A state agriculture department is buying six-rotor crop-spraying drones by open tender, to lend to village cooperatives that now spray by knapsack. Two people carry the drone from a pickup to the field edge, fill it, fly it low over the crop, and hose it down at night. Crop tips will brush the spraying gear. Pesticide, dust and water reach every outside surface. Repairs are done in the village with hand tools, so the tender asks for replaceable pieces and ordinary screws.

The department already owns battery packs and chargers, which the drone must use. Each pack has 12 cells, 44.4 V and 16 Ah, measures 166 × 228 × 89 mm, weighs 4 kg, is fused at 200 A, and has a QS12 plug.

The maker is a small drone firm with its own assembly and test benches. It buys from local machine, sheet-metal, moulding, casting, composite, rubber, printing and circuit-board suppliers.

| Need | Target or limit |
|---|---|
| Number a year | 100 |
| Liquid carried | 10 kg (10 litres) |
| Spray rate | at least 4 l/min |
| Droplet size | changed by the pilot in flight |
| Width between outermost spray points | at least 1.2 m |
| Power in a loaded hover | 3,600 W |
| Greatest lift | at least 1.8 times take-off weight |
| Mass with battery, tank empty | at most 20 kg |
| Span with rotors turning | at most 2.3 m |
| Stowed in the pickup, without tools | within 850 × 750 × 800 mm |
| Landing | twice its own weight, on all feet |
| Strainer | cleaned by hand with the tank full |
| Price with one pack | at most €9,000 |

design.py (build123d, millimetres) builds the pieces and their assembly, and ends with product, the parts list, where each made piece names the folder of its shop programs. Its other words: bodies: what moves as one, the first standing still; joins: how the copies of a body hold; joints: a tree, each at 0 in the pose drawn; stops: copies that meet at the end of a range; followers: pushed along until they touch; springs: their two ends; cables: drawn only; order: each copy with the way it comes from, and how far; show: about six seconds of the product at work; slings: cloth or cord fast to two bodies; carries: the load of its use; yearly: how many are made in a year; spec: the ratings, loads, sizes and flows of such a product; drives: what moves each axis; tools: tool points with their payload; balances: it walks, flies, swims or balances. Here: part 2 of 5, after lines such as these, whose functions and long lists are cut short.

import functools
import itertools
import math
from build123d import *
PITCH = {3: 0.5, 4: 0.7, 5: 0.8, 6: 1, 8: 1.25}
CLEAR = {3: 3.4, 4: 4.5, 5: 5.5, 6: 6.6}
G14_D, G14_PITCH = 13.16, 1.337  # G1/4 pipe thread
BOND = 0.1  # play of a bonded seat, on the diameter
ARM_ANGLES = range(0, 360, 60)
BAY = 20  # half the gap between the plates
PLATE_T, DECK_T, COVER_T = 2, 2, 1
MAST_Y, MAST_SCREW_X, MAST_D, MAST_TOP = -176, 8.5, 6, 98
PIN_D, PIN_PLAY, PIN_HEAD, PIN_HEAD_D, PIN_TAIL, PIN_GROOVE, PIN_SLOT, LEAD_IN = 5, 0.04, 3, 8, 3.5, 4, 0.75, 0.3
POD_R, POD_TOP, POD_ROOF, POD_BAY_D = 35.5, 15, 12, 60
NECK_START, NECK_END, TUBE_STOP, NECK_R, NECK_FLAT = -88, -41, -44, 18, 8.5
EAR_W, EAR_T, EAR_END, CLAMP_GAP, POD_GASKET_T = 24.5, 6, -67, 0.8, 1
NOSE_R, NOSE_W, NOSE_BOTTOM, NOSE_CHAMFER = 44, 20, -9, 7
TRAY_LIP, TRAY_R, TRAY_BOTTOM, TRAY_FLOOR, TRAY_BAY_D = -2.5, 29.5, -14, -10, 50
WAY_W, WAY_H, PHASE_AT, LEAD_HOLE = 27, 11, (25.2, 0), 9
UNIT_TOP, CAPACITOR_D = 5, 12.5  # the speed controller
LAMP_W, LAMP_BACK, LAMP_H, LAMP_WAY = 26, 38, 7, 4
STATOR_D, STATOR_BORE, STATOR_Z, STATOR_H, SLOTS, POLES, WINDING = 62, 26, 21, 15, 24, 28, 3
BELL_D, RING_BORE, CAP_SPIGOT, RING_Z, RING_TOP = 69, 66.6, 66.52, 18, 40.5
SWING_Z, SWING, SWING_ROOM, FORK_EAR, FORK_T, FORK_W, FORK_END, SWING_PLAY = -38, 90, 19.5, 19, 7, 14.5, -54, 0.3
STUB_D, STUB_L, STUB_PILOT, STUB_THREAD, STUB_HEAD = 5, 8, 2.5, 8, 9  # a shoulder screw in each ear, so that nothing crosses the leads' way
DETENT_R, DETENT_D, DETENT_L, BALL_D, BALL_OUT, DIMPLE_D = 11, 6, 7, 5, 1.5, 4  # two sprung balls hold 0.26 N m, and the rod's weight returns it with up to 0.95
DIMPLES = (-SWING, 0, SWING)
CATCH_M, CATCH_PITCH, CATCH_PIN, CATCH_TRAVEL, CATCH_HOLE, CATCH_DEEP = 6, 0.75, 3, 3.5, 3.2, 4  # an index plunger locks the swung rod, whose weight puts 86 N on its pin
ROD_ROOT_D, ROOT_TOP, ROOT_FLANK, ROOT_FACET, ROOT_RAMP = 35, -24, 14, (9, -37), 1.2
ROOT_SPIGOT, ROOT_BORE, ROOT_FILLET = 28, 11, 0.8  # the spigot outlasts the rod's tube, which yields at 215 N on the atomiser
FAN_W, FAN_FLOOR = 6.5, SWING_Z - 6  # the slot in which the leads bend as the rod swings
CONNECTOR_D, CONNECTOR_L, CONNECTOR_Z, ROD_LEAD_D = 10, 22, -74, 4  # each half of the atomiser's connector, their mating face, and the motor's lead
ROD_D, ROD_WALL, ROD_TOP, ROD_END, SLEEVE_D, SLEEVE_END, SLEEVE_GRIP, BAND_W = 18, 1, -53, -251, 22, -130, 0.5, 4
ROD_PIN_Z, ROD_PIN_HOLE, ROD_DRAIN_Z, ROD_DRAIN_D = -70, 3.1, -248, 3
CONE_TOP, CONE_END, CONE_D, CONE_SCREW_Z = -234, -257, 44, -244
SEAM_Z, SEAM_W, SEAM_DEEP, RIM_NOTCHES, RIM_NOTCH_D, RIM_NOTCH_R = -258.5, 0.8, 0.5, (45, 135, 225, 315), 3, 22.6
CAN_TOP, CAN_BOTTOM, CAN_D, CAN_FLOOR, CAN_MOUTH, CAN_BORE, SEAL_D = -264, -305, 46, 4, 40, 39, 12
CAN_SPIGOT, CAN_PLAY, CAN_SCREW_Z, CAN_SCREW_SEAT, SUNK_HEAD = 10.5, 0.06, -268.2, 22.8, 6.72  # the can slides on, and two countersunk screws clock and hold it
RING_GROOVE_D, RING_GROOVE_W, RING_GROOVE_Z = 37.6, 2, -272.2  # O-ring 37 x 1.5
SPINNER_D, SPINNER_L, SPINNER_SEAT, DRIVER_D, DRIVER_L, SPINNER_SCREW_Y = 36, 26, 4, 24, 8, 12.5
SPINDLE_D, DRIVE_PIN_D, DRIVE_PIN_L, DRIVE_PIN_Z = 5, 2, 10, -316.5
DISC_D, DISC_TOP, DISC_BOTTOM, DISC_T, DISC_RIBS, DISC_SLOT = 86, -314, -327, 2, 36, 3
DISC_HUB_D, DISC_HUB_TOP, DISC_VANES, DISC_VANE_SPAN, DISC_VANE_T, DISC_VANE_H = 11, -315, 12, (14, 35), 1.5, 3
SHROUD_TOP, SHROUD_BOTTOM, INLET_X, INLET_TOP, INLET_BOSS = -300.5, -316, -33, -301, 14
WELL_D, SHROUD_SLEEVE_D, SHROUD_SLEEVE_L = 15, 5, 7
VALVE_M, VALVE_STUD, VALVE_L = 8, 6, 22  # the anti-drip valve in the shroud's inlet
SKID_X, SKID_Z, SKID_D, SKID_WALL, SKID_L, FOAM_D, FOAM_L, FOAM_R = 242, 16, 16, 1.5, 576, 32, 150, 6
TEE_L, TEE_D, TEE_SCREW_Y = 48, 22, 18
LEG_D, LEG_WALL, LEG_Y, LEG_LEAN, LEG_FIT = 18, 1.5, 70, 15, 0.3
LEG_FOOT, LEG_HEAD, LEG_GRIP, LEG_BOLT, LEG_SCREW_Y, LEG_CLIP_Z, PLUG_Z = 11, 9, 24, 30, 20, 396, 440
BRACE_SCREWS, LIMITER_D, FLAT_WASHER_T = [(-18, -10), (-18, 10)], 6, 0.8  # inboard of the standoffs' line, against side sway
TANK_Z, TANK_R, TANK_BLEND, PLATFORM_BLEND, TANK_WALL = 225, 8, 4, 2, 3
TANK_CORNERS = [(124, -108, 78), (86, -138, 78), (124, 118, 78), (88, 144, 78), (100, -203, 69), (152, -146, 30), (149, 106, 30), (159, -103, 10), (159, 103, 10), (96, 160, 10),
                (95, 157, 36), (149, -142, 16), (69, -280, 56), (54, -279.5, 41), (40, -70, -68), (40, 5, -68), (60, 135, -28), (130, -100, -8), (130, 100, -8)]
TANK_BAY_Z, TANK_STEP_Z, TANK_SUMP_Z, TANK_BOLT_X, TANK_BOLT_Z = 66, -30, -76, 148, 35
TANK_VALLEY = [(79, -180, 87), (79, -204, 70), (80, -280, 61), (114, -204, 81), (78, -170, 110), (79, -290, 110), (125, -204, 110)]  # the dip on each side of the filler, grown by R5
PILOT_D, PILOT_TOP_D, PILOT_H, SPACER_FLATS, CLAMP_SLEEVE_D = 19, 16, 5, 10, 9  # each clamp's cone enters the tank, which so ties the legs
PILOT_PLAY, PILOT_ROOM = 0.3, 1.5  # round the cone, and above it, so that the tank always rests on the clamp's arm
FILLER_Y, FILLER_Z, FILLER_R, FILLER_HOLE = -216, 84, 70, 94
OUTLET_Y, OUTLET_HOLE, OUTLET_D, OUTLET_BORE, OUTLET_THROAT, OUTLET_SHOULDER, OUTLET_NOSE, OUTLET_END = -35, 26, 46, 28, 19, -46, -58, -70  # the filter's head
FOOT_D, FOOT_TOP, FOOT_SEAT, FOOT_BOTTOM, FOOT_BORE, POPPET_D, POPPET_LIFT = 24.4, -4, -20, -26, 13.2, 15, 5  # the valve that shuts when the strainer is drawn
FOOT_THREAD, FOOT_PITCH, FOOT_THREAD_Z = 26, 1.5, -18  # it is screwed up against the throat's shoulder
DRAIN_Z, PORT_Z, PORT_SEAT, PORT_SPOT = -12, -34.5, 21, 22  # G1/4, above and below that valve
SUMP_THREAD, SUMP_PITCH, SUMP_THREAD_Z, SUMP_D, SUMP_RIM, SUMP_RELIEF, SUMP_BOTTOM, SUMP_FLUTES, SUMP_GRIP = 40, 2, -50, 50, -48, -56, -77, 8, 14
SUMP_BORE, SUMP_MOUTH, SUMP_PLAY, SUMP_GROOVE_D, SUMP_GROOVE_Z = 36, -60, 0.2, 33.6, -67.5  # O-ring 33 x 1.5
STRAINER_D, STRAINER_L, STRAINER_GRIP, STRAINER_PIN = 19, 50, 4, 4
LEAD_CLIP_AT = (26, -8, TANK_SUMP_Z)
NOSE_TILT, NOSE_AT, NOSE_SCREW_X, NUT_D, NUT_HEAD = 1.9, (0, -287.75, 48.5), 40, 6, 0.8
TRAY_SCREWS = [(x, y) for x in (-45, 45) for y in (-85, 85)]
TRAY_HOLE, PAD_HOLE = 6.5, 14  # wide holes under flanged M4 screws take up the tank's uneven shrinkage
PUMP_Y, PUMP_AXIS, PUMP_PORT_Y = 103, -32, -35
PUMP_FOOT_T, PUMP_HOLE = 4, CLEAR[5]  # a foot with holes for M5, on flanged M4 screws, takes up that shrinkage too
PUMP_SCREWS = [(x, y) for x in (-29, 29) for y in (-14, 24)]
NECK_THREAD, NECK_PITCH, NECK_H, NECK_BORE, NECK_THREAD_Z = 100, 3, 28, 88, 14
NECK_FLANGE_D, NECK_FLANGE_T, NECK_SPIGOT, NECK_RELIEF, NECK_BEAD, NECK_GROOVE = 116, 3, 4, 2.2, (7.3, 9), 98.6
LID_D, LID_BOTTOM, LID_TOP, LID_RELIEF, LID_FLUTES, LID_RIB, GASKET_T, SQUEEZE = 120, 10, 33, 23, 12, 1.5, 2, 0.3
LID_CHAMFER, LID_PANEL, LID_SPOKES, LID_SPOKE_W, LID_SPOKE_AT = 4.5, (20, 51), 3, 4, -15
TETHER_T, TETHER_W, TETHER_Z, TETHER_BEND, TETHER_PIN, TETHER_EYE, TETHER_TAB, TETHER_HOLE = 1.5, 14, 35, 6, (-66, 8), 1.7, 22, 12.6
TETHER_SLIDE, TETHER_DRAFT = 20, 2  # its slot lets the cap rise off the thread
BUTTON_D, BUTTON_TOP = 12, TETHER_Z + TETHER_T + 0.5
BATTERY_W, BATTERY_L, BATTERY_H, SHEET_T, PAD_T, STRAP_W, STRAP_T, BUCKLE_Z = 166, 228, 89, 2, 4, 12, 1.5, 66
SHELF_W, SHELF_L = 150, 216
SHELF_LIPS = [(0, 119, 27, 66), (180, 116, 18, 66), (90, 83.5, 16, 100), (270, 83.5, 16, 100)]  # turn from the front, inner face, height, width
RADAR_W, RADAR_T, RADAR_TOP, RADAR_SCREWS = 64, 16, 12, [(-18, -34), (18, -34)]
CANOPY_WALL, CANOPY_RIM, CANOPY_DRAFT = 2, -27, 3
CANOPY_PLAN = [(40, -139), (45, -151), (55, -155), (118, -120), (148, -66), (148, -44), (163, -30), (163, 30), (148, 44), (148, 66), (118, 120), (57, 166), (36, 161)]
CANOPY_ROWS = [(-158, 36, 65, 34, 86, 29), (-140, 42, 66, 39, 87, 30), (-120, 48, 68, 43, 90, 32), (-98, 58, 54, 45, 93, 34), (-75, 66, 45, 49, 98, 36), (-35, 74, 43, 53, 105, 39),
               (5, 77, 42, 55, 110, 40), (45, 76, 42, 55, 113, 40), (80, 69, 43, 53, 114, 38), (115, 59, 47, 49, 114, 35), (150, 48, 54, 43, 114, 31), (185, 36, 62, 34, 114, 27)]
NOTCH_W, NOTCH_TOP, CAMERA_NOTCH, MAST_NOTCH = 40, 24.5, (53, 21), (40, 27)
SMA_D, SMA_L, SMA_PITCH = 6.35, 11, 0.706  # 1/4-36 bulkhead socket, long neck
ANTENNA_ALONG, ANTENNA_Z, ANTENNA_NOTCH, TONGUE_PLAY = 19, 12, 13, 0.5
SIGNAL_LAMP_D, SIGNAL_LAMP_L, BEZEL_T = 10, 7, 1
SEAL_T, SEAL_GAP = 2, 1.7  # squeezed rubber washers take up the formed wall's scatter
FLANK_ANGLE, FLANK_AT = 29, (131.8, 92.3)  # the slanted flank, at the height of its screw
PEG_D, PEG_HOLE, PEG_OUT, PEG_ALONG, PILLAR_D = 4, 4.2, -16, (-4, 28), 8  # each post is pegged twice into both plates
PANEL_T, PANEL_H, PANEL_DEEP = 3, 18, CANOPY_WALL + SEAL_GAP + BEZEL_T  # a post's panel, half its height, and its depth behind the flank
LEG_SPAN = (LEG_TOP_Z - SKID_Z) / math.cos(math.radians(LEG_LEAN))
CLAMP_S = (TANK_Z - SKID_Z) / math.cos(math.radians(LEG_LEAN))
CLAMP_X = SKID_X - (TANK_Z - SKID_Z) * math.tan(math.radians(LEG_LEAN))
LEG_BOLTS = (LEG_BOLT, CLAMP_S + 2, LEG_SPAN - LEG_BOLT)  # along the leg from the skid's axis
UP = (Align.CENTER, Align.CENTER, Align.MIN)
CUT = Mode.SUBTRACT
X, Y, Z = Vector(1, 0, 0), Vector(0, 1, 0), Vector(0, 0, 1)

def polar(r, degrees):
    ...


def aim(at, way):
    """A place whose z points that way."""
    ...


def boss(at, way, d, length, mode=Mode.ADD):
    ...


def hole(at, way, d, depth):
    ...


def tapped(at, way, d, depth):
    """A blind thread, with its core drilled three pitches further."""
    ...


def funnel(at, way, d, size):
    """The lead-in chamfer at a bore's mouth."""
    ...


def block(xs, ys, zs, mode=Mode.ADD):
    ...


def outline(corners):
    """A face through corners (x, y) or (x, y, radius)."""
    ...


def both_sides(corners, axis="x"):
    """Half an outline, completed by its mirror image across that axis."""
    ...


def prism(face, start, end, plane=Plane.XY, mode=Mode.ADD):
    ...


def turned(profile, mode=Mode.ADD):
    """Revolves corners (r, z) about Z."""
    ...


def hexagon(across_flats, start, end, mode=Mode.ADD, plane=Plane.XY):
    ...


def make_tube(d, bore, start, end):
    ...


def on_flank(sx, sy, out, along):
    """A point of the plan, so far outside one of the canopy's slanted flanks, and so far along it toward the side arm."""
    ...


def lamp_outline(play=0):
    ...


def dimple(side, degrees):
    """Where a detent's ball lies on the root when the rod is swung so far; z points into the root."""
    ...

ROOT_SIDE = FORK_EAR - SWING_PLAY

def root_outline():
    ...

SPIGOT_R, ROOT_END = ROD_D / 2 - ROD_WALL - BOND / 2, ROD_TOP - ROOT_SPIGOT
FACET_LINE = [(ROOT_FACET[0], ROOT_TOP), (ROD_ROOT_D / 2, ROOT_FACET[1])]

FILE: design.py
def make_rod_root():
    """It gives way fore and aft when the atomiser strikes the crop, and falls back into the detent at plumb. Swung level for folding, it takes the catch's pin in its inboard flank."""
    with BuildPart() as root:
        turned([(0, ROOT_END), (SPIGOT_R - 1, ROOT_END), (SPIGOT_R, ROOT_END + 1), (SPIGOT_R, ROD_TOP, ROOT_FILLET), (ROD_D / 2, ROD_TOP), (ROD_D / 2, SWING_Z), (0, SWING_Z)])
        prism(root_outline().face(), ROD_TOP, ROOT_TOP)
        hole((0, 0, ROOT_END), Z, ROOT_BORE, ROOT_TOP - ROOT_END)
        funnel((0, 0, ROOT_TOP), -Z, ROOT_BORE, 0.5)
        block((-FAN_W / 2, FAN_W / 2), (-ROD_ROOT_D, ROD_ROOT_D), (FAN_FLOOR, ROOT_TOP), CUT)
        for side in (1, -1):
            prism(outline([(side * y, z) for y, z in (*FACET_LINE, (ROD_ROOT_D / 2, ROOT_TOP))]), -FORK_EAR, FORK_EAR, Plane.YZ, CUT)
            hole((side * ROOT_SIDE, 0, SWING_Z), -side * X, STUB_D, STUB_PILOT)
            hole((0, 0, SWING_Z), side * X, 4, ROOT_SIDE)
            with Locations(*(dimple(side, degrees) for degrees in DIMPLES)):
                Cone(DIMPLE_D / 2, 0, DIMPLE_D / 2, align=UP, mode=CUT)
            hole((-ROOT_SIDE, side * DETENT_R, SWING_Z), X, CATCH_HOLE, CATCH_DEEP)
            ramp = [(ROOT_SIDE, ROOT_TOP - ROOT_RAMP), (ROOT_SIDE, ROOT_TOP), (ROOT_SIDE - ROOT_RAMP, ROOT_TOP)]  # lead-in for the ball
            prism(outline([(side * x, z) for x, z in ramp]), -ROOT_FLANK, ROOT_FLANK, Plane.XZ, CUT)
        hole((0, 0, ROD_PIN_Z), Y, 3, ROD_D)
    return root.part


def make_drop_rod():
    with BuildPart() as rod:
        add(make_tube(ROD_D, ROD_D - 2 * ROD_WALL, ROD_END, ROD_TOP - ROOT_FILLET))
        hole((0, 0, ROD_PIN_Z), Y, ROD_PIN_HOLE, ROD_D)
        hole((0, 0, ROD_DRAIN_Z), X, ROD_DRAIN_D, ROD_D)
        hole((0, 0, CONE_SCREW_Z), -X, CLEAR[3], ROD_D)
    return rod.part


def make_rod_sleeve():
    return make_tube(SLEEVE_D, ROD_D - SLEEVE_GRIP, SLEEVE_END, ROD_TOP)


CONE_SEAT = 14  # the rod screw's spot face, from the axis
DRAIN_SEAT, DRAIN_SPOT = 16, 5  # the drain's, on which its drill starts square
SPIGOT_END, CAN_THREAD = CAN_TOP - CAN_SPIGOT, 4.5
NECK_HOLLOW = [(DRIVER_D / 2 + 0.5, SPIGOT_END), (DRIVER_D / 2 + 0.5, CONE_END - 4), (9.5, CONE_END), (7.5, CONE_END), (7, CONE_END + 0.5)]  # the lead's seal enters from below


def make_atomiser_neck():
    r, spigot, socket, groove = CONE_D / 2, (CAN_MOUTH - CAN_PLAY) / 2, (ROD_D + BOND) / 2, RING_GROOVE_D / 2
    above, below = RING_GROOVE_Z + RING_GROOVE_W / 2, RING_GROOVE_Z - RING_GROOVE_W / 2
    with BuildPart() as neck:
        turned([(socket + 0.4, CONE_TOP), (socket + 1.4, CONE_TOP), (r, CONE_END), (r, SEAM_Z), (r - SEAM_DEEP, SEAM_Z), (r - SEAM_DEEP, SEAM_Z - SEAM_W), (r, SEAM_Z - SEAM_W), (r, CAN_TOP), (spigot, CAN_TOP),
                (spigot, above), (groove, above), (groove, below), (spigot, below), (spigot, SPIGOT_END + 0.4), (spigot - 0.4, SPIGOT_END), *NECK_HOLLOW, (NECK_HOLLOW[-1][0], ROD_END), (socket, ROD_END), (socket, CONE_TOP - 0.4)])
        for angle in RIM_NOTCHES:
            hole((*polar(RIM_NOTCH_R, angle), CAN_TOP), Z, RIM_NOTCH_D, SEAM_Z - CAN_TOP)
        hole((-CONE_SEAT, 0, CONE_SCREW_Z), -X, 6, 10)
        hole((0, 0, CONE_SCREW_Z), -X, 3, CONE_SEAT)
        hole((DRAIN_SEAT, 0, ROD_DRAIN_Z), X, DRAIN_SPOT, r - DRAIN_SEAT)
        hole((0, 0, ROD_DRAIN_Z), X, ROD_DRAIN_D, r)  # lets out what runs down the rod, just above the seal
        for side in (1, -1):
            tapped((side * spigot, 0, CAN_SCREW_Z), -side * X, 3, CAN_THREAD)
    return neck.part


def can_inside():
    """From the mouth to the floor. The motor's seat is bored in one set-up with the seal's, and so centres the spindle in it."""
    mouth, seat, floor = CAN_MOUTH / 2, SPINNER_D / 2 + 0.02, CAN_BOTTOM + CAN_FLOOR
    return [(mouth + 0.6, CAN_TOP), (mouth, CAN_TOP - 0.6), (mouth, SPIGOT_END - 0.5), (CAN_BORE / 2, SPIGOT_END - 1), (CAN_BORE / 2, floor + SPINNER_SEAT + 1.5), (seat, floor + SPINNER_SEAT), (seat, floor)]


def make_atomiser_can():
    r = CAN_D / 2
    with BuildPart() as can:
        turned([(SEAL_D / 2, CAN_BOTTOM), (r - 0.5, CAN_BOTTOM), (r, CAN_BOTTOM + 0.5), (r, CAN_TOP - 0.5), (r - 0.5, CAN_TOP), *can_inside(), (SEAL_D / 2, CAN_BOTTOM + CAN_FLOOR)])
        for side in (1, -1):
            hole((0, side * SPINNER_SCREW_Y, CAN_BOTTOM), Z, CLEAR[3], CAN_FLOOR)
            hole((side * r, 0, CAN_SCREW_Z), -side * X, CLEAR[3], 5)
            funnel((side * r, 0, CAN_SCREW_Z), -side * X, CLEAR[3], (SUNK_HEAD - CLEAR[3]) / 2 + r - CAN_SCREW_SEAT)
    return can.part


SHROUD_SCREW_Z = CAN_BOTTOM - SHROUD_SLEEVE_L


def make_atomiser_shroud():
    r, seat, duct, well = DISC_D / 2, CAN_D / 2 + 0.2, SHROUD_BOTTOM + 4, WELL_D / 2
    with BuildPart() as shroud:
        turned([(well, CAN_BOTTOM), (seat, CAN_BOTTOM), (seat, SHROUD_TOP), (seat + 1.5, SHROUD_TOP), (r - 4, DISC_TOP + 5, 8), (r - 0.5, DISC_TOP + 2), (r - 0.5, DISC_TOP + 1), (r - 5, DISC_TOP + 1),
                (r - 5, SHROUD_BOTTOM), (well, SHROUD_BOTTOM)])
        boss((INLET_X, 0, duct), Z, INLET_BOSS, INLET_TOP - duct)
        hole((INLET_X, 0, INLET_TOP), -Z, VALVE_M - PITCH[VALVE_M], VALVE_STUD + 4)  # sintered at core size and tapped M8 for the anti-drip valve; 0.7 ml lies behind it
        hole((INLET_X, 0, duct - 2), Z, 4, INLET_TOP - duct + 2)
        hole((INLET_X, 0, duct), X, 4.2, -INLET_X)  # to the well round the spindle
        for side in (1, -1):
            hole((0, side * SPINNER_SCREW_Y, CAN_BOTTOM), -Z, SHROUD_SLEEVE_D + 0.2, 20)  # a steel sleeve takes the preload that holds the motor
            hole((0, side * SPINNER_SCREW_Y, SHROUD_SCREW_Z), -Z, 7.4, 10)
    return shroud.part


DISC_FLOOR = DISC_BOTTOM + DISC_T


def disc_vanes():
    inner, outer = DISC_VANE_SPAN
    with BuildSketch() as vanes:
        with PolarLocations((inner + outer) / 2, DISC_VANES):
            Rectangle(outer - inner, DISC_VANE_T)
    return vanes.sketch


def make_atomiser_disc():
    # Rim and bore are cut in one set-up, and the disc is balanced to G6.3. The spindle's pin drives it, and the screw draws it up against the pin.
    r, hub, bore = DISC_D / 2, DISC_HUB_D / 2, SPINDLE_D / 2
    with BuildPart() as disc:
        turned([(bore, DISC_BOTTOM), (r - 1, DISC_BOTTOM), (r, DISC_BOTTOM + 1), (r, DISC_TOP), (r - DISC_T, DISC_TOP), (r - DISC_T, DISC_FLOOR), (hub, DISC_FLOOR), (hub, DISC_HUB_TOP),
                (bore + LEAD_IN, DISC_HUB_TOP), (bore, DISC_HUB_TOP - LEAD_IN)])
        with Locations((0, 0, DISC_FLOOR)), PolarLocations(r - 1, DISC_RIBS):
            Box(6, DISC_SLOT, DISC_TOP - DISC_FLOOR, align=UP, mode=CUT)
        extrude(Pos(0, 0, DISC_FLOOR) * disc_vanes(), DISC_VANE_H)
        block((-DISC_HUB_D, DISC_HUB_D), (-DRIVE_PIN_D / 2 - 0.03, DRIVE_PIN_D / 2 + 0.03), (DRIVE_PIN_Z - DRIVE_PIN_D / 2, DISC_TOP), CUT)
    return disc.part


# ---------------------------------------------------------------- landing gear (drawn for a right leg; its z runs up the leg)
LEAN = Rot(0, -LEG_LEAN, 0)
LEG_WAY = Z.rotate(Axis.Y, -LEG_LEAN)


def make_leg():
    with BuildPart() as leg:
        add(make_tube(LEG_D, LEG_D - 2 * LEG_WALL, LEG_FOOT, LEG_SPAN - LEG_HEAD))
        for s in LEG_BOLTS:
            hole((0, -LEG_D, s), Y, 4.2, 2 * LEG_D)
    return leg.part


SKID_SCREWS = [y + s * TEE_SCREW_Y for y in (-LEG_Y, LEG_Y) for s in (-1, 1)]


def make_skid():
    with BuildPart() as skid:
        boss((0, -SKID_L / 2, 0), Y, SKID_D, SKID_L)
        hole((0, -SKID_L / 2, 0), Y, SKID_D - 2 * SKID_WALL, SKID_L)
        for y in SKID_SCREWS:
            hole((0, y, 0), Z, 2.3, SKID_D)
    return skid.part


def make_skid_sleeve():
    r, bore = FOAM_D / 2, (SKID_D - SLEEVE_GRIP) / 2
    with BuildPart() as sleeve:
        turned([(bore, 0), (r, 0, FOAM_R), (r, FOAM_L, FOAM_R), (bore, FOAM_L)])
    return sleeve.part


def bolt_boss(at, way):
    boss(at - way * LEG_GRIP / 2, way, 10, LEG_GRIP)


def bolt_hole(at, way):
    hole(at - way * LEG_GRIP / 2, way, 4.3, LEG_GRIP)


def make_skid_tee():
    with BuildPart() as tee:
        boss((0, -TEE_L / 2, 0), Y, TEE_D, TEE_L)
        turned([(0, -2), (8, -2), (11.8, 9), (11.8, 42), (11, 43), (0, 43)])
        bolt_boss(Z * LEG_BOLT, Y)
        for side in (1, -1):
            boss((0, side * TEE_SCREW_Y, 0), Z, 8, TEE_D / 2 + 0.5)
            hole((0, side * TEE_SCREW_Y, 0), Z, 3.2, TEE_D)
        hole((0, -TEE_L / 2, 0), Y, SKID_D + LEG_FIT, TEE_L)
        hole((0, 0, LEG_FOOT), Z, LEG_D + LEG_FIT, 40)
        funnel((0, 0, 43), -Z, LEG_D + LEG_FIT, 0.8)
        bolt_hole(Z * LEG_BOLT, Y)
    return tee.part


SOCKET_FLANGE = 6


def make_leg_socket():
    with BuildPart() as socket:
        boss(LEG_WAY * 5, -LEG_WAY, LEG_GRIP - 0.4, 60)
        for side in (1, -1):
            prism(outline([(0, 0), (side * 23, 0), (side * 23, -SOCKET_FLANGE), (side * 10 + 12, -45), (12, -45)]), -2.5, 2.5, Plane.XZ)
        block((-30, 30), (-30, 30), (0, 20), CUT)
        prism(outline(both_sides([(-25, 16, 5), (-8, LEG_SCREW_Y + 7, 6), (8, LEG_SCREW_Y + 7, 6), (25, 8, 5)])), -SOCKET_FLANGE, 0)
        bolt_boss(-LEG_WAY * LEG_BOLT, Y)
        hole(-LEG_WAY * LEG_HEAD, -LEG_WAY, LEG_D + LEG_FIT, 60)
        funnel(-LEG_WAY * 55, LEG_WAY, LEG_D + LEG_FIT, 0.8)
        bolt_hole(-LEG_WAY * LEG_BOLT, Y)
        for at in [(0, -LEG_SCREW_Y), (0, LEG_SCREW_Y), *BRACE_SCREWS]:
            hole((*at, 0), -Z, LIMITER_D + 0.2, SOCKET_FLANGE)  # a steel sleeve takes the screw's preload
    return socket.part


PINCH_X, PINCH_W, CLAMP_PINCH, CLAMP_T = 15.5, 11, (-5, 21), 9

def make_tank_clamp():
    bolt_x = TANK_BOLT_X - CLAMP_X
    with BuildPart() as clamp:
        boss(LEG_WAY * -16, LEG_WAY, LEG_GRIP - 0.6, 44)
        prism(outline([(0, 0), (bolt_x - 10, 0), (bolt_x - 10, -CLAMP_T), (bolt_x + 8, -CLAMP_T), (-12, -15), (3, -15)]), -10, 10, Plane.XZ)
        with Locations((bolt_x, 0, 0)):
            Cone(PILOT_D / 2, PILOT_TOP_D / 2, PILOT_H, align=UP)
        bolt_boss(LEG_WAY * (LEG_BOLTS[1] - CLAMP_S), Y)
        for s in CLAMP_PINCH:
            with Locations(LEAN * Pos(PINCH_X - 3, 0, s)):
                Box(15, PINCH_W, 9)
        hole(LEG_WAY * -30, LEG_WAY, LEG_D, 70)
        with Locations(LEAN * Pos(15, 0, 0)):
            Box(20, 1.5, 70, mode=CUT)
        bolt_hole(LEG_WAY * (LEG_BOLTS[1] - CLAMP_S), Y)
        for s in CLAMP_PINCH:
            hole((LEAN * Pos(PINCH_X, -PINCH_W / 2, s)).position, Y, CLEAR[3], PINCH_W)
        hole((bolt_x, 0, PILOT_H), -Z, CLAMP_SLEEVE_D + 0.2, PILOT_H + CLAMP_T)  # a steel sleeve takes the bolt's preload
    return clamp.part


INLET_Y, INLET_SIZE, INLET_L = 28, (40, 20), 26


def make_plug_bracket():
    with BuildPart() as bracket:
        boss((0, 0, -9), Z, LEG_GRIP, 18)
        block((-INLET_SIZE[0] / 2 - 3, INLET_SIZE[0] / 2 + 3), (INLET_Y - INLET_SIZE[1] / 2 - 3, INLET_Y + INLET_SIZE[1] / 2 + 3), (-9, 9))
        block((-8, 8), (0, INLET_Y), (-9, 9))
        block((-PINCH_W / 2, PINCH_W / 2), (-PINCH_X - 4.5, 0), (-4.5, 4.5))
        hole((0, 0, -9), Z, LEG_D, 18)
        block((-0.75, 0.75), (-30, 0), (-9, 9), CUT)
        hole((-PINCH_W / 2, -PINCH_X, 0), X, CLEAR[3], PINCH_W)
        block((-INLET_SIZE[0] / 2 - 0.15, INLET_SIZE[0] / 2 + 0.15), (INLET_Y - INLET_SIZE[1] / 2 - 0.15, INLET_Y + INLET_SIZE[1] / 2 + 0.15), (-9, 9), CUT)
    return bracket.part


# ---------------------------------------------------------------- tank
def faceted(corners, radius):
    """The convex body over these corners and their mirror images, grown by a radius."""
    points = {(s * x, y, z) for x, y, z in corners for s in (1, -1)}
    return ConvexPolyhedron(sorted(points), mode=Mode.PRIVATE).solid().clean().offset_3d(None, radius, kind=Kind.ARC)


def recess(xs, ys, z, way, lean, wall):
    """A drafted hollow with corners R5, whose floor at z opens up (1) or down (-1)."""
    grow = lambda span, by: (span[0] - by, span[1] + by)
    points = [(x, y, z + way * h) for h, by in ((5, 0), (65, 60 * lean)) for x in grow(xs, by) for y in grow(ys, by)]
    return ConvexPolyhedron(points, mode=Mode.PRIVATE).solid().clean().offset_3d(None, 5 + wall, kind=Kind.ARC)


INSERT_D, INSERT_L = 5, 6
TANK_INSERTS = [((x, y, TANK_BAY_Z), -Z) for x, y in TRAY_SCREWS] + [((x, PUMP_Y + y, TANK_STEP_Z), Z) for x, y in PUMP_SCREWS] + [(LEAD_CLIP_AT, Z)]
TANK_BOLTS = [(sx * TANK_BOLT_X, sy * LEG_Y) for sx in (1, -1) for sy in (1, -1)]


def insert_pin(wall):
    with BuildPart(mode=Mode.PRIVATE) as pin:
        turned([(0, -1), (INSERT_D / 2 + wall, -1), (INSERT_D / 2 + wall, INSERT_L + 2 + wall, *[wall] * bool(wall)), (0, INSERT_L + 2 + wall)])
    return pin.part


def pilot_seat(wall):
    top, grown = PILOT_H + PILOT_ROOM + wall, PILOT_PLAY + 1.04 * wall
    radius = lambda z: PILOT_D / 2 + grown - z * (PILOT_D - PILOT_TOP_D) / 2 / PILOT_H
    with BuildPart(mode=Mode.PRIVATE) as seat:
        turned([(0, -1), (radius(-1), -1), (radius(top), top, 0.3 + wall), (0, top)])
    return seat.part


@functools.cache
def tank_form(wall=0):
    """The tank's outside, or with a wall, the room within it."""
    with BuildPart() as platform:
        with BuildSketch(Plane.XY.offset(FILLER_Z - wall)):
            with Locations((0, FILLER_Y)):
                Circle(FILLER_R - wall)
                Rectangle(2 * (FILLER_R - wall), 76, align=(Align.CENTER, Align.MIN))
        extrude(amount=-26 + wall)
        fillet(platform.edges().group_by(Axis.Z)[-1].filter_by(lambda e: e.center().Y < FILLER_Y + 70), 6 - wall)
    pin, seat = insert_pin(wall), pilot_seat(wall)
    hollows = [recess((-86, 86), (-120, 200), TANK_BAY_Z, 1, 0.25, wall),  # battery bay
               recess((-200, 200), (-15, 15), TANK_BAY_Z + 4, 1, 0.45, wall),  # notch across its rails
               recess((-7, 7), (-117, 200), TANK_BAY_Z - 3, 1, 0.1, wall),  # way for the strap
               recess((-200, 200), (48, 200), TANK_STEP_Z, -1, 0.15, wall)]  # step for the pump
    valleys = [ConvexPolyhedron([(side * x, y, z) for x, y, z in TANK_VALLEY], mode=Mode.PRIVATE).solid().clean().offset_3d(None, 5 + wall, kind=Kind.ARC) for side in (1, -1)]
    for x, y in TANK_BOLTS:
        out = lambda inset: sorted((x - math.copysign(inset, x), math.copysign(220, x)))
        hollows += [recess(out(9.2), (y - 9.2, y + 9.2), TANK_BOLT_Z, 1, 0.08, wall), recess(out(11), (y - 11, y + 11), 0, -1, 0.1, wall)]
    with BuildPart() as form:
        add(faceted(TANK_CORNERS, TANK_R - wall))
        add(platform.part)
        fillet(form.edges(Select.NEW), PLATFORM_BLEND + wall)
        add(hollows, mode=CUT)
        fillet([edge for edge in form.edges(Select.NEW) if edge.center().Z > TANK_BOLT_Z - wall - 1], TANK_BLEND - wall)
        with BuildPart(mode=CUT):
            add(valleys)
            for at, way in TANK_INSERTS:
                add(aim(at, way) * pin)
            for x, y in TANK_BOLTS:
                add(Pos(x, y) * seat)
                with BuildSketch(Plane.XY.offset(-10)):  # the slot keeps the spacer from turning
                    with Locations((x + math.copysign(14, x), y)):
                        SlotCenterToCenter(30, SPACER_FLATS + 0.5 + 2 * wall)
                extrude(amount=TANK_BOLT_Z + 12)
    return form.part


NOSE = Pos(NOSE_AT) * Rot(NOSE_TILT, 0, 0)


def make_tank():
    with BuildPart() as tank:
        add(tank_form())
        add(tank_form(TANK_WALL), mode=CUT)
        hole((0, FILLER_Y, FILLER_Z), -Z, FILLER_HOLE, 2 * TANK_WALL)
        hole((0, OUTLET_Y, TANK_SUMP_Z), Z, OUTLET_HOLE, 2 * TANK_WALL)
        for side in (1, -1):
            hole((NOSE * Pos(side * NOSE_SCREW_X, -1, 0)).position, Y.rotate(Axis.X, NOSE_TILT), NUT_D, 2 * TANK_WALL)
    return tank.part


def make_filler_neck():
    r, spigot = NECK_THREAD / 2, FILLER_HOLE / 2 - 0.2
    with BuildPart() as neck:  # M100 x 3
        turned([(NECK_BORE / 2, -NECK_SPIGOT), (spigot - 0.7, -NECK_SPIGOT), (spigot, 0.7 - NECK_SPIGOT), (spigot, 0), (NECK_FLANGE_D / 2, 0), (NECK_FLANGE_D / 2, NECK_FLANGE_T), (NECK_GROOVE / 2, NECK_FLANGE_T),
                (NECK_GROOVE / 2, NECK_BEAD[0]), (r, NECK_BEAD[0]), (r, NECK_BEAD[1]), (r - NECK_RELIEF, NECK_BEAD[1]), (r - NECK_RELIEF, NECK_THREAD_Z), (r, NECK_THREAD_Z), (r, NECK_H - 2), (r - 2, NECK_H), (NECK_BORE / 2, NECK_H)])
    return neck.part


LID_ROOF = NECK_H + GASKET_T - SQUEEZE


def lid_outline():
    with BuildSketch() as plan:
        Circle(LID_D / 2)
        with PolarLocations(LID_D / 2 + 27.5, LID_FLUTES):
            Circle(30, mode=CUT)
    return plan.sketch


def lid_panels():
    """The shallow fields between hub, spokes and rim."""
    hub, rim = LID_PANEL
    with BuildSketch() as plan:
        Circle(rim)
        Circle(hub, mode=CUT)
        with PolarLocations(0, LID_SPOKES, start_angle=LID_SPOKE_AT):
            Rectangle(LID_D / 2, LID_SPOKE_W, align=(Align.MIN, Align.CENTER), mode=CUT)
        fillet([v for v in plan.vertices() if len([edge for edge in plan.edges().filter_by(GeomType.LINE) if edge.distance_to(v) < 0.01])], 3)
    return plan.sketch


def make_filler_cap():
    r, rim, top = NECK_THREAD / 2, LID_D / 2, LID_TOP + LID_RIB
    with BuildPart() as cap:
        prism(lid_outline(), LID_BOTTOM, top)
        turned([(rim - LID_CHAMFER, top), (rim + 1, top - LID_CHAMFER - 1), (rim + 1, top)], CUT)
        prism(lid_panels(), LID_TOP, top, mode=CUT)
        boss((0, 0, LID_TOP), Z, BUTTON_D, BUTTON_TOP - LID_TOP)
        turned([(0, LID_BOTTOM), (r, LID_BOTTOM), (r, LID_RELIEF), (r + 0.5, LID_RELIEF), (r + 0.5, LID_ROOF), (0, LID_ROOF)], CUT)
        hole((0, 0, LID_ROOF), Z, 8, 10)
    return cap.part


def make_cap_gasket():
    return make_tube(NECK_THREAD + 1.4, NECK_BORE - 2, 0, GASKET_T)


def make_tether_ring():
    y, z = TETHER_PIN
    with BuildPart() as ring:
        add(make_tube(112, NECK_GROOVE + 0.4, NECK_FLANGE_T, NECK_BEAD[0] - 0.3))  # snaps under the neck's bead
        for side in (1, -1):
            prism(outline([(-52, 3), (y - 5, 3, 3), (y - 5, z + 4.5, 4), (y + 4, z + 4.5, 2), (y + 4.5, 7), (-52, 7)]), side * (TETHER_W / 2 + 0.5), side * (TETHER_W / 2 + 3.5), Plane.YZ)
        hole((-15, y, z), X, 3.2, 30)
    return ring.part


def tether_face(by=0):
    """The tether's inner face from the button down to the eye, or the face that lies so far outside it."""
    (y, z), lean = TETHER_PIN, math.tan(math.radians(TETHER_DRAFT))
    foot = y + TETHER_EYE + TETHER_T - by
    return [(0, TETHER_Z + by), (foot + (TETHER_Z + by - z) * lean, TETHER_Z + by, TETHER_BEND + by), (foot, z)]


def make_tether():
    """From the cap's button over its rim and down to a closed eye round the ring's pin. Its weakest section, beside the slot, bears 100 N."""
    with BuildPart() as tether:
        with BuildSketch(Plane.YZ):
            add(outline(tether_face() + tether_face(TETHER_T)[::-1]))
            with Locations(TETHER_PIN):
                Circle(TETHER_EYE + TETHER_T)
                Circle(TETHER_EYE, mode=CUT)
        extrude(amount=TETHER_W / 2, both=True)
        for width, mode in ((TETHER_TAB, Mode.ADD), (TETHER_HOLE, CUT)):
            with BuildSketch(Plane.XY.offset(TETHER_Z)):
                with Locations((0, TETHER_SLIDE / 2)):
                    SlotCenterToCenter(TETHER_SLIDE, width, rotation=90)
            extrude(amount=TETHER_T, mode=mode)
    return tether.part


SUMP_FLOOR = OUTLET_END - STRAINER_GRIP
NOSE_PROFILE = [((SUMP_BORE - SUMP_PLAY) / 2 - 0.5, OUTLET_END), ((SUMP_BORE - SUMP_PLAY) / 2, OUTLET_END + 0.5)]
OUTLET_MOUTH = [(OUTLET_BORE / 2 + 0.5, OUTLET_END), (OUTLET_BORE / 2, OUTLET_END + 0.5), (OUTLET_BORE / 2, FOOT_BOTTOM - 1), (FOOT_THREAD / 2, FOOT_BOTTOM)]
OUTLET_INSIDE = [*OUTLET_MOUTH, (FOOT_THREAD / 2, FOOT_THREAD_Z), (FOOT_D / 2, FOOT_THREAD_Z), (FOOT_D / 2, FOOT_TOP), (OUTLET_THROAT / 2, FOOT_TOP)]
PORTS = [(-Y, PORT_Z, OUTLET_BORE), (-X, DRAIN_Z, FOOT_D)]  # to the pump and to the drain cock: way, height, and the bore that each opens into


def make_tank_outlet():
    """The liquid falls past the drain's port and through the foot valve into the strainer, and leaves the room round it for the pump."""
    r, screw, spigot, nose, groove = OUTLET_D / 2, SUMP_THREAD / 2, OUTLET_HOLE / 2 - 0.2, NOSE_PROFILE[-1][0], SUMP_GROOVE_D / 2
    above, below = SUMP_GROOVE_Z + RING_GROOVE_W / 2, SUMP_GROOVE_Z - RING_GROOVE_W / 2
    with BuildPart() as outlet:  # M40 x 2
        turned([(OUTLET_THROAT / 2, TANK_WALL), (spigot - 0.7, TANK_WALL), (spigot, TANK_WALL - 0.7), (spigot, 0), (r, 0), (r, OUTLET_SHOULDER), (screw - 1.5, OUTLET_SHOULDER), (screw - 1.5, SUMP_THREAD_Z),
                (screw, SUMP_THREAD_Z), (screw, OUTLET_NOSE + 1.3), (screw - 1.3, OUTLET_NOSE), (nose, OUTLET_NOSE), (nose, above), (groove, above), (groove, below), (nose, below), *NOSE_PROFILE[::-1], *OUTLET_INSIDE])
        for way, z, _ in PORTS:
            hole(way * PORT_SEAT + Z * z, way, PORT_SPOT, r)
            hole(Z * z, way, G14_D, r)
    return outlet.part


def sump_outline():
    with BuildSketch() as plan:
        Circle(SUMP_D / 2)
        with PolarLocations(SUMP_D / 2 + 7, SUMP_FLUTES):
            Circle(8.5, mode=CUT)
    return plan.sketch


SUMP_INSIDE = [(SUMP_BORE / 2 + 0.7, SUMP_MOUTH), (SUMP_BORE / 2, SUMP_MOUTH - 1), (SUMP_BORE / 2, OUTLET_END), (STRAINER_D / 2 + 0.45, OUTLET_END), (STRAINER_D / 2 - 0.05, OUTLET_END - 0.5), (STRAINER_D / 2 - 0.05, SUMP_FLOOR)]


def make_sump_cap():
    """It screws off by hand with the strainer in it. The foot valve has shut after two and a half turns, and the O-ring seals for more than three, so the tank stays full."""
    r = SUMP_THREAD / 2
    with BuildPart() as cap:
        prism(sump_outline().face(), SUMP_BOTTOM, SUMP_BOTTOM + SUMP_GRIP)
        boss((0, 0, SUMP_RIM), -Z, SUMP_D, SUMP_RIM - SUMP_BOTTOM - SUMP_GRIP)
        turned([(0, SUMP_RIM), (r, SUMP_RIM), (r, SUMP_RELIEF), (r + 0.5, SUMP_RELIEF), (r + 0.5, SUMP_MOUTH), *SUMP_INSIDE, (0, SUMP_FLOOR)], CUT)
    return cap.part


def shelf_cutouts():
    with BuildSketch() as cutouts:
        with GridLocations(15, 50, 1, 1), Locations(*((x, y) for x in (-60, -45, -30, -15, 15, 30, 45, 60) for y in (-45, 0, 45))):
            SlotOverall(36, 8, rotation=90)
        with Locations(*TRAY_SCREWS):
            Circle(TRAY_HOLE / 2)
    return cutouts.sketch


STRAP_WINDOW = (BATTERY_L / 2 - 1.5, 10)  # in the front and the rear lip: its edge on the floor, and its height


def make_battery_tray():
    """Four lips keep the pack from sliding; the strap only holds it down."""
    t = SHEET_T
    with BuildPart() as tray:
        with BuildSketch():
            RectangleRounded(SHELF_W, SHELF_L, 8)
            add(shelf_cutouts(), mode=CUT)
        extrude(amount=t)
        for turn, inner, high, wide in SHELF_LIPS:
            lip = outline([(12 - inner, 0), (-inner - t, 0, 2 * t), (-inner - t, high), (-inner, high), (-inner, t, t), (12 - inner, t)])
            prism(lip, -wide / 2, wide / 2, Plane.YZ.rotated((0, 0, turn)))
        for side in (1, -1):
            block((-STRAP_W / 2 - 2, STRAP_W / 2 + 2), (side * STRAP_WINDOW[0], side * BATTERY_L), (0, STRAP_WINDOW[1]), CUT)
    return tray.part


def make_battery_pad():
    with BuildPart() as pad:
        with BuildSketch():
            RectangleRounded(SHELF_W - 6, 206, 8)
            with Locations(*TRAY_SCREWS):
                Circle(PAD_HOLE / 2, mode=CUT)
        extrude(amount=PAD_T)
    return pad.part


def make_radar_bracket():
    with BuildPart() as bracket:
        with BuildSketch():
            add(outline(both_sides([(47, RADAR_TOP, 2), (47, -7, 2), (28, -7, 2), (28, -44, 4)], "y")))
            with Locations((-NOSE_SCREW_X, 0), (NOSE_SCREW_X, 0), *RADAR_SCREWS):
                Circle(CLEAR[4] / 2, mode=CUT)
        extrude(amount=SHEET_T)
    return bracket.part


# ---------------------------------------------------------------- canopy and mast
def canopy_section(y, crown, spine, scoop, step, flank, wall):
    """Across the canopy: the spine, a scoop, a step and the falling flank; or the line that lies a wall below them."""
    run, ridge = step - spine, scoop - 3
    half = [(0.55 * spine, crown), (spine, crown - 1), (spine + 0.15 * run, 0.5 * crown + 0.5 * scoop), (spine + 0.36 * run, scoop + 1), (spine + 0.7 * run, scoop - 1), (step, ridge),
            (step + 6, (ridge + flank) / 2), (step + 13, flank), (step + 26, flank - 2.5), ((step + 201) / 2, flank - 5), (175, flank - 8)]
    points = [Vector(x, y, z) for x, z in [(-x, z) for x, z in half[::-1]] + [(0, crown)] + half]
    steps = [0, *itertools.accumulate((b - a).length for a, b in zip(points, points[1:]))]
    line = Edge.make_spline(points, parameters=steps)
    points = [p + line.tangent_at(p).rotate(Axis.Y, 90) * wall for p in points]
    corners = [points[-1], (175, y, CANOPY_RIM - 40), (-175, y, CANOPY_RIM - 40), points[0]]
    return Face(Wire([Edge.make_spline(points, parameters=steps), *(Edge.make_line(a, b) for a, b in zip(corners, corners[1:]))]))


@functools.cache
def canopy_form(wall=0, below=0):
    """The canopy's outside, or with a wall, the room within it; below carries the skirt on past the rim."""
    tighter = 0.6 * wall  # the sheet gathers a little in the tool's corners

    def plan(z):
        inset = wall + (z - CANOPY_RIM) * math.tan(math.radians(CANOPY_DRAFT))
        corners, moved = [Vector(c) for c in both_sides(CANOPY_PLAN, "y")], []
        for before, at, after in zip(corners[-1:] + corners, corners, corners[1:] + corners[:1]):
            a, b = Z.cross((at - before).normalized()), Z.cross((after - at).normalized())
            moved.append((*tuple(at + (a + b) * (inset / (1 + a.dot(b))))[:2], 5.4 - tighter if a.cross(b).Z > 0 else 3 + wall))
        return Pos(0, 0, z) * outline(moved)

    with BuildPart() as form:
        loft([plan(CANOPY_RIM - below), plan(80)], ruled=True)
        loft([canopy_section(*row, wall * (1.08 if abs(row[0]) > 90 else 0.99)) for row in CANOPY_ROWS], mode=Mode.INTERSECT)
        roof = form.faces().sort_by(lambda f: f.center().Z)[-1]
        fillet(roof.edges(), 4 - tighter)
    return form.part


def flank(sx, sy, along=0, z=0):
    """A place on a slanted flank of the canopy: z points out, and along runs toward the side arm."""
    lean, run = math.tan(math.radians(CANOPY_DRAFT)), Vector(polar(1, FLANK_ANGLE - 90))
    way = Vector(polar(1, FLANK_ANGLE)) + Z * lean
    return Location(Plane((*on_flank(sx, sy, -z * lean, along), z), x_dir=(sx * run.X, sy * run.Y, 0), z_dir=(sx * way.X, sy * way.Y, way.Z)))


CANOPY_SCREWS = [flank(1, 1), flank(-1, -1), flank(-1, 1)]
STATUS_LAMP, ANTENNAS = flank(1, -1, 8, -3), [flank(sx, 1, ANTENNA_ALONG, ANTENNA_Z) for sx in (1, -1)]
CANOPY_HOLES = [(at, CLEAR[3]) for at in CANOPY_SCREWS] + [(STATUS_LAMP, SIGNAL_LAMP_D + 0.2)]
ANTENNA_NOTCHES = [(on_flank(sx, 1, 0, ANTENNA_ALONG), 90 - sx * (90 - FLANK_ANGLE)) for sx in (1, -1)]  # place, and the way that each looks


def arm_notch():
    return outline(both_sides([(NOTCH_W / 2, CANOPY_RIM - 5), (NOTCH_W / 2, NOTCH_TOP, 3.2)], "y"))


def camera_notch():
    return outline(both_sides([(CAMERA_NOTCH[0], CANOPY_RIM - 5), (*CAMERA_NOTCH, 3.2), (MAST_NOTCH[0], CAMERA_NOTCH[1], 2), (*MAST_NOTCH, 3.2)], "y"))


def antenna_notch(play=0, below=5):
    """Open at the rim, so that the canopy lifts off past the antenna; with play, the tongue that fills it."""
    half = ANTENNA_NOTCH / 2 - play
    return outline(both_sides([(half, CANOPY_RIM - below), (half, ANTENNA_Z + half, 4 - play)], "y"))


def make_canopy():
    """It carries no lead, and lifts straight off once its three screws are out."""
    with BuildPart() as canopy:
        add(canopy_form())
        add(canopy_form(CANOPY_WALL, 20), mode=CUT)
        with BuildPart(mode=CUT):
            for angle in ARM_ANGLES:
                prism(arm_notch(), 140, 180, Plane.YZ.rotated((0, 0, angle)))
            prism(camera_notch(), 130, 170, Plane.XZ)
            for at, angle in ANTENNA_NOTCHES:
                prism(antenna_notch(), -5, 5, Plane(Pos(at) * Plane.YZ.rotated((0, 0, angle)).location))
            for at, d in CANOPY_HOLES:
                with Locations(at):
                    Cylinder(d / 2, 8)
    return canopy.part


def make_pillar():
    r, tip = PEG_D / 2, BAY + PLATE_T - 0.2
    with BuildPart() as pillar:
        turned(both_sides([(0, tip), (r - 0.4, tip), (r, tip - 0.4), (r, BAY), (PILLAR_D / 2, BAY)]))
    return pillar.part


def make_post(sx, sy, screw=True):
    """Two pillars between the plates carry a panel behind the canopy's skirt, and on it the boss for a screw's insert."""
    pillar, rib, face = make_pillar(), PANEL_T / 2, flank(sx, sy)
    way = Plane(face).z_dir
    with BuildPart() as post:
        with Locations(*(on_flank(sx, sy, PEG_OUT, along) for along in PEG_ALONG)):
            add(pillar)
        with Locations(face):
            block((PEG_ALONG[0] - rib, PEG_ALONG[1] + rib), (-PANEL_H, PANEL_H), (-PANEL_DEEP - PANEL_T, -PANEL_DEEP))
            for along in PEG_ALONG:
                block((along - rib, along + rib), (-PANEL_H, PANEL_H), (PEG_OUT, -PANEL_DEEP))
        if screw:
            mouth = face.position - way * (CANOPY_WALL + SEAL_GAP)
            boss(mouth, -way, 9, 12)
            hole(mouth, -way, 4, 9)
    return post.part


def make_canopy_post():
    """A rear post. Its tongue carries an antenna, and fills the canopy's notch."""
    body = make_post(1, 1)
    with BuildPart() as post:
        add(body)
        prism(antenna_notch(TONGUE_PLAY, 0), -PANEL_DEEP - PANEL_T, 0, Plane(flank(1, 1, ANTENNA_ALONG) * Rot(0, 0, 180)))
        with Locations(ANTENNAS[0]):
            Cylinder(SMA_D / 2 + 0.1, 2 * SMA_L, mode=CUT)
    return post.part


def make_front_post():
    return make_post(-1, -1)


def make_lamp_post():
    """It holds the status lamp behind the canopy's window."""
    body = make_post(1, -1, screw=False)
    with BuildPart() as post:
        add(body)
        with Locations(STATUS_LAMP):
            Cylinder(SIGNAL_LAMP_D / 2 + 0.1, 2 * (PANEL_DEEP + SIGNAL_LAMP_L), mode=CUT)
    return post.part


def make_mirrored_post():
    return mirror(make_canopy_post(), Plane.YZ)


MAST_FOOT_H, MAST_SEAT, MAST_SCREW_Z, MAST_SINK = 24, 6, 3, 6
MAST_FOOT_PROFILE = [(4, MAST_FOOT_H), (5.2, MAST_FOOT_H - 3), (5.2, 10), (13, 4), (13, 0)]


def make_mast_foot():
    bore = (MAST_D + BOND) / 2
    with BuildPart() as foot:
        turned([*MAST_FOOT_PROFILE, (0, 0), (0, MAST_SEAT), (bore, MAST_SEAT), (bore, MAST_FOOT_H)])
        for side in (1, -1):
            hole((side * MAST_SCREW_X, 0, 0), Z, CLEAR[3], MAST_SCREW_Z)
            hole((side * MAST_SCREW_X, 0, MAST_SCREW_Z), Z, MAST_SINK, MAST_FOOT_H)
    return foot.part


MAST_L = MAST_TOP + 8 - (BAY + PLATE_T + MAST_SEAT)


def make_mast():
    with BuildPart() as mast:
        boss((0, 0, 0), Z, MAST_D, MAST_L)
    return mast.part


# ---------------------------------------------------------------- bought units
def make_stator():
    with BuildPart() as stator:
        with BuildSketch(Plane.XY.offset(STATOR_Z)):
            Circle(STATOR_D / 2)
            Circle(STATOR_BORE / 2, mode=CUT)
            with PolarLocations(STATOR_D / 2 - 4.5, SLOTS, start_angle=180 / SLOTS):
                Rectangle(10, 1.2, mode=CUT)
        extrude(amount=STATOR_H)
        with Locations((0, 0, STATOR_Z + STATOR_H / 2)), PolarLocations(25.5, SLOTS):
            Box(8, 4.2, STATOR_H + 2 * WINDING)
    return stator.part


def make_magnet_ring():
    with BuildPart() as magnets:
        add(make_tube(RING_BORE - BOND, STATOR_D + 0.7, STATOR_Z, STATOR_Z + STATOR_H))
        with Locations((0, 0, STATOR_Z)), PolarLocations(STATOR_D / 2 + 0.5, POLES):
            Box(2, 1, STATOR_H, align=UP, mode=CUT)
    return magnets.part


def make_speed_controller():
    """Its power stage lies on the tray's floor, and its two bulk capacitors in the way to the tube."""
    with BuildPart() as unit:
        boss((0, 0, TRAY_FLOOR), Z, TRAY_BAY_D - 1, UNIT_TOP - TRAY_FLOOR)
        boss((0, 0, 0.3), Z, POD_BAY_D - 2, UNIT_TOP - 0.3)
        for side in (1, -1):
            boss((TUBE_STOP + 0.5, side * (WAY_W / 4), TRAY_FLOOR + CAPACITOR_D / 2 + 0.3), X, CAPACITOR_D, 25)
            block((-16, -8), (side * 4.5, side * 14), (UNIT_TOP, POD_ROOF - 2.4))  # plugs
        block((-POD_BAY_D / 2, 4), (-4, 4), (TRAY_FLOOR, UNIT_TOP), CUT)
    return unit.part


def make_pod_lamp():
    with BuildPart() as lamp:
        prism(lamp_outline(), -LAMP_H, -CLAMP_GAP)
        boss((0, 0, -LAMP_H), Z, 2 * NOSE_R, LAMP_H, Mode.INTERSECT)
    return lamp.part


def make_atomiser_motor():
    face = CAN_BOTTOM + CAN_FLOOR
    with BuildPart() as motor:
        boss((0, 0, face), Z, SPINNER_D, SPINNER_L)
        chamfer(motor.edges().group_by(Axis.Z)[0], 0.5)
        boss((0, 0, face + SPINNER_L), Z, DRIVER_D, DRIVER_L)
        hole((0, 0, face), Z, SPINDLE_D + 0.1, SPINNER_L - 2)
        hole((0, 0, face + 4), Z, 16.6, SPINNER_L - 10)
        for side in (1, -1):
            hole((0, side * SPINNER_SCREW_Y, face), Z, 3, 6)
    return motor.part


SPINDLE_END = DISC_BOTTOM + 0.5


def make_atomiser_spindle():
    face = CAN_BOTTOM + CAN_FLOOR
    with BuildPart() as spindle:
        boss((0, 0, SPINDLE_END), Z, SPINDLE_D - 0.01, face + SPINNER_L - 2.1 - SPINDLE_END)
        chamfer(spindle.edges().group_by(Axis.Z)[0], LEAD_IN)
        boss((0, 0, face + 4.1), Z, 16, SPINNER_L - 10.2)
        hole((-SPINDLE_D, 0, DRIVE_PIN_Z), X, DRIVE_PIN_D - 0.02, 2 * SPINDLE_D)
        hole((0, 0, SPINDLE_END), Z, 3, 8)
    return spindle.part


BALL_BACK = BALL_OUT - BALL_D / 2 - SWING_PLAY + BALL_D / math.sqrt(2) - DIMPLE_D / 2  # how far a ball stays pressed in when it lies in a dimple


def make_detent():
    with BuildPart() as body:
        boss((0, 0, 0), -Z, DETENT_D, DETENT_L)
        hole((0, 0, 0), -Z, BALL_D + 0.06, DETENT_L - 0.5)
    return body.part


def make_detent_ball():
    with BuildPart() as ball:
        with Locations((0, 0, BALL_OUT - BALL_D / 2 - BALL_BACK)):
            Sphere(BALL_D / 2)
    return ball.part


CATCH_HEX = 4


def make_rod_catch():
    with BuildPart() as body:
        boss((0, 0, 0), -Z, CATCH_M, FORK_T)
        hexagon(8, 0, CATCH_HEX)
        hole((0, 0, CATCH_HEX), -Z, CATCH_PIN + 0.06, CATCH_HEX + FORK_T)
    return body.part

def make_catch_pin():
    """Parked for flight: drawn back, and turned a quarter onto its rest. Turned back, its spring drives it into the root."""
    r, knob = CATCH_PIN / 2, CATCH_HEX + CATCH_TRAVEL
    with BuildPart() as pin:
        turned([(0, -FORK_T), (r - 0.3, -FORK_T), (r, 0.3 - FORK_T), (r, knob), (4, knob), (4, knob + 3), (6, knob + 5.5), (6, knob + 9, 2), (0, knob + 9)])
    return pin.part


CONNECTOR_NOSE = (3.5, 8)  # radius and length of the keyed nose


def make_rod_socket():
    """Moulded on the arm's two leads. Its lip holds the mated pair in the root's bore."""
    r, lip, (nose, deep) = CONNECTOR_D / 2, ROOT_BORE / 2 + 0.6, CONNECTOR_NOSE
    with BuildPart() as socket:
        turned([(0, deep), (nose, deep), (nose, 0), (r, 0), (r, 13), (lip, 14.2), (lip, 14.8), (r, 14.8), (r, CONNECTOR_L - 3), (r - 1, CONNECTOR_L), (0, CONNECTOR_L)])
    return socket.part


def make_rod_plug():
    """Moulded on the motor's lead. It passes the neck, the rod and the root."""
    r, (nose, deep) = CONNECTOR_D / 2, CONNECTOR_NOSE
    with BuildPart() as plug:
        turned([(0, deep), (nose - 0.3, deep), (nose + 0.02, deep - 0.5), (nose + 0.02, 0), (r, 0), (r, 6 - CONNECTOR_L), (r - 2, -CONNECTOR_L), (0, -CONNECTOR_L)])
    return plug.part


def make_pump():
    with BuildPart() as pump:
        block((-35, 35), (-22, 32), (-PUMP_FOOT_T, 0))
        block((-12, 12), (-22, 32), (-12, -PUMP_FOOT_T))
        boss((0, -18, PUMP_AXIS), Y, 48, 70)
        prism(outline(both_sides([(23, PUMP_AXIS + 23, 6), (23, PUMP_AXIS - 27, 6)], "y")), 18, 49, Plane.XZ)
        boss((-30, PUMP_PORT_Y, PUMP_AXIS), X, 20, 60)
        for side in (1, -1):
            hole((side * 30, PUMP_PORT_Y, PUMP_AXIS), -side * X, G14_D, 10)
        hole((0, -8, PUMP_AXIS), Y, 30.6, 44)
        hole((0, -28, PUMP_AXIS), Y, 8.1, 80)
        for at in PUMP_SCREWS:
            hole((*at, 0), -Z, PUMP_HOLE, PUMP_FOOT_T)
    return pump.part


def make_pump_rotor():
    with BuildPart() as rotor:
        boss((0, -7.9, PUMP_AXIS), Y, 30, 43.8)
        boss((0, -27.9, PUMP_AXIS), Y, 8, 79.8)
    return rotor.part


def make_metering_valve():
    r = VALVE_M / 2
    with BuildPart() as valve:  # its cap nut clamps the hose on a barb
        turned([(0, -VALVE_STUD), (r - 0.6, -VALVE_STUD), (r, 0.6 - VALVE_STUD), (r, 0), (4.8, 0), (4.8, VALVE_L - 8), (5.5, VALVE_L - 8), (5.5, VALVE_L, 1), (0, VALVE_L)])
        hexagon(10, 0, 4)
        hole((0, 0, -VALVE_STUD), Z, 4, VALVE_STUD + 2)
        hole((0, 0, 0), Z, 2, VALVE_L)
        hole((0, 0, VALVE_L), -Z, 6, 14)
    return valve.part


def make_foot_valve():
    """A threaded seat with a mouth for the strainer's rim and two slots for a key, and above it the open cage that guides the poppet."""
    r, ring, bore, mouth = FOOT_THREAD / 2, FOOT_D / 2 - 0.2, FOOT_BORE / 2, STRAINER_D / 2 + 0.1
    with BuildPart() as valve:
        turned([(bore, FOOT_SEAT), (bore, FOOT_BOTTOM + 3), (mouth, FOOT_BOTTOM + 3), (mouth, FOOT_BOTTOM + 1), (mouth + 1, FOOT_BOTTOM), (r, FOOT_BOTTOM), (r, FOOT_SEAT - 0.8), (ring, FOOT_SEAT)])
        block((-ring, ring), (-1, 1), (FOOT_BOTTOM, FOOT_BOTTOM + 1), CUT)
        turned([(8, FOOT_TOP), (8, FOOT_TOP - 1.2), (ring, FOOT_TOP - 1.2), (ring, FOOT_TOP)])
        with Locations((0, 0, FOOT_SEAT)), PolarLocations(POPPET_D / 2 + 1.6, 3):
            Box(3, 2.5, FOOT_TOP - FOOT_SEAT, align=UP)
    return valve.part


def make_poppet():
    with BuildPart() as poppet:  # held off its seat by the strainer's pin
        boss((0, 0, FOOT_SEAT + POPPET_LIFT), Z, POPPET_D, 3)
        chamfer(poppet.edges().group_by(Axis.Z)[-1], 1)
    return poppet.part


COCK_AT, COCK_L, COCK_BORE, COCK_PLUG, COCK_LEVER = 20, 46, 8.4, 14, 11


def make_drain_cock():
    with BuildPart() as cock:  # on a swivel stud, which points to -z
        boss((0, 0, -7), Z, G14_D, 7)
        hexagon(16, 0, 5.5)
        boss((0, 0, 5.5), Z, 17, COCK_L - 5.5)
        boss((-9.5, 0, COCK_AT), X, 19, 9.5 + COCK_LEVER)
        hole((0, 0, -7), Z, COCK_BORE, COCK_L + 7)
        hole((0, 0, COCK_L), -Z, 12, 12)
        hole((-7.5, 0, COCK_AT), X, COCK_PLUG, 7.5 + COCK_LEVER)
    return cock.part


def make_drain_lever():
    with BuildPart() as lever:  # shut, across the bore
        boss((-7.47, 0, COCK_AT), X, COCK_PLUG - 0.06, 7.5 + COCK_LEVER)
        hole((0, -COCK_PLUG, COCK_AT), Y, COCK_BORE, 2 * COCK_PLUG)
        with BuildSketch(Plane.YZ.offset(COCK_LEVER + 0.03)):
            with Locations((-9, COCK_AT)):
                SlotCenterToCenter(18, 9)
        extrude(amount=4)
    return lever.part


def make_fitting(kind):
    """A push-fit elbow, tee or flow meter on a G1/4 stud, which points to -z."""
    with BuildPart() as fitting:
        boss((0, 0, -7), Z, G14_D, 7)
        hexagon(16, 0, 5.5)
        if kind == "elbow":
            boss((0, 0, 5.5), Z, 17, 17)
            boss((-9, 0, 17.5), X, 21, 39)
            hole((0, 0, 17.5), X, 8.4, 30)
        elif kind == "tee":
            boss((0, 0, 5.5), Z, 15, 32)
            boss((0, 0, 17.5), X, 14.6, 24)
            hole((0, 0, 17.5), X, 6, 24)
            hole((24, 0, 17.5), -X, 8, 14)
            hole((0, 0, 37.5), -Z, 8, 14)
        else:
            boss((0, 0, 5.5), Z, 19, 54)
            boss((-13, 0, 26), X, 34, 26)
        hole((0, 0, -7), Z, 8.4 if kind != "tee" else 6, 28 if kind == "elbow" else 70)
    return fitting.part


def make_strainer():
    r = STRAINER_D / 2
    with BuildPart() as strainer:
        turned([(0, 0), (r, 0), (r, STRAINER_L), (r - 1.5, STRAINER_L), (r - 1.5, 1), (0, 1)])
        for k in range(4):
            z = PORT_Z - SUMP_FLOOR - 7.5 * k
            hole((-r, 0, z), X, 6, STRAINER_D)
            hole((0, -r, z), Y, 6, STRAINER_D)
        boss((0, 0, 0), Z, STRAINER_PIN, FOOT_SEAT + POPPET_LIFT - SUMP_FLOOR)
    return strainer.part


def make_breather():
    with BuildPart() as breather:
        turned([(1, -7), (4, -7), (4, 0), (12, 0), (12, 2.5, 1.5), (1, 3)])
    return breather.part


def make_case(w, l, h, r=3):
    with BuildPart() as case:
        with BuildSketch():
            RectangleRounded(w, l, r)
        extrude(amount=h)
        chamfer(case.edges().group_by(Axis.Z)[-1], min(1.5, h / 4))
    return case.part
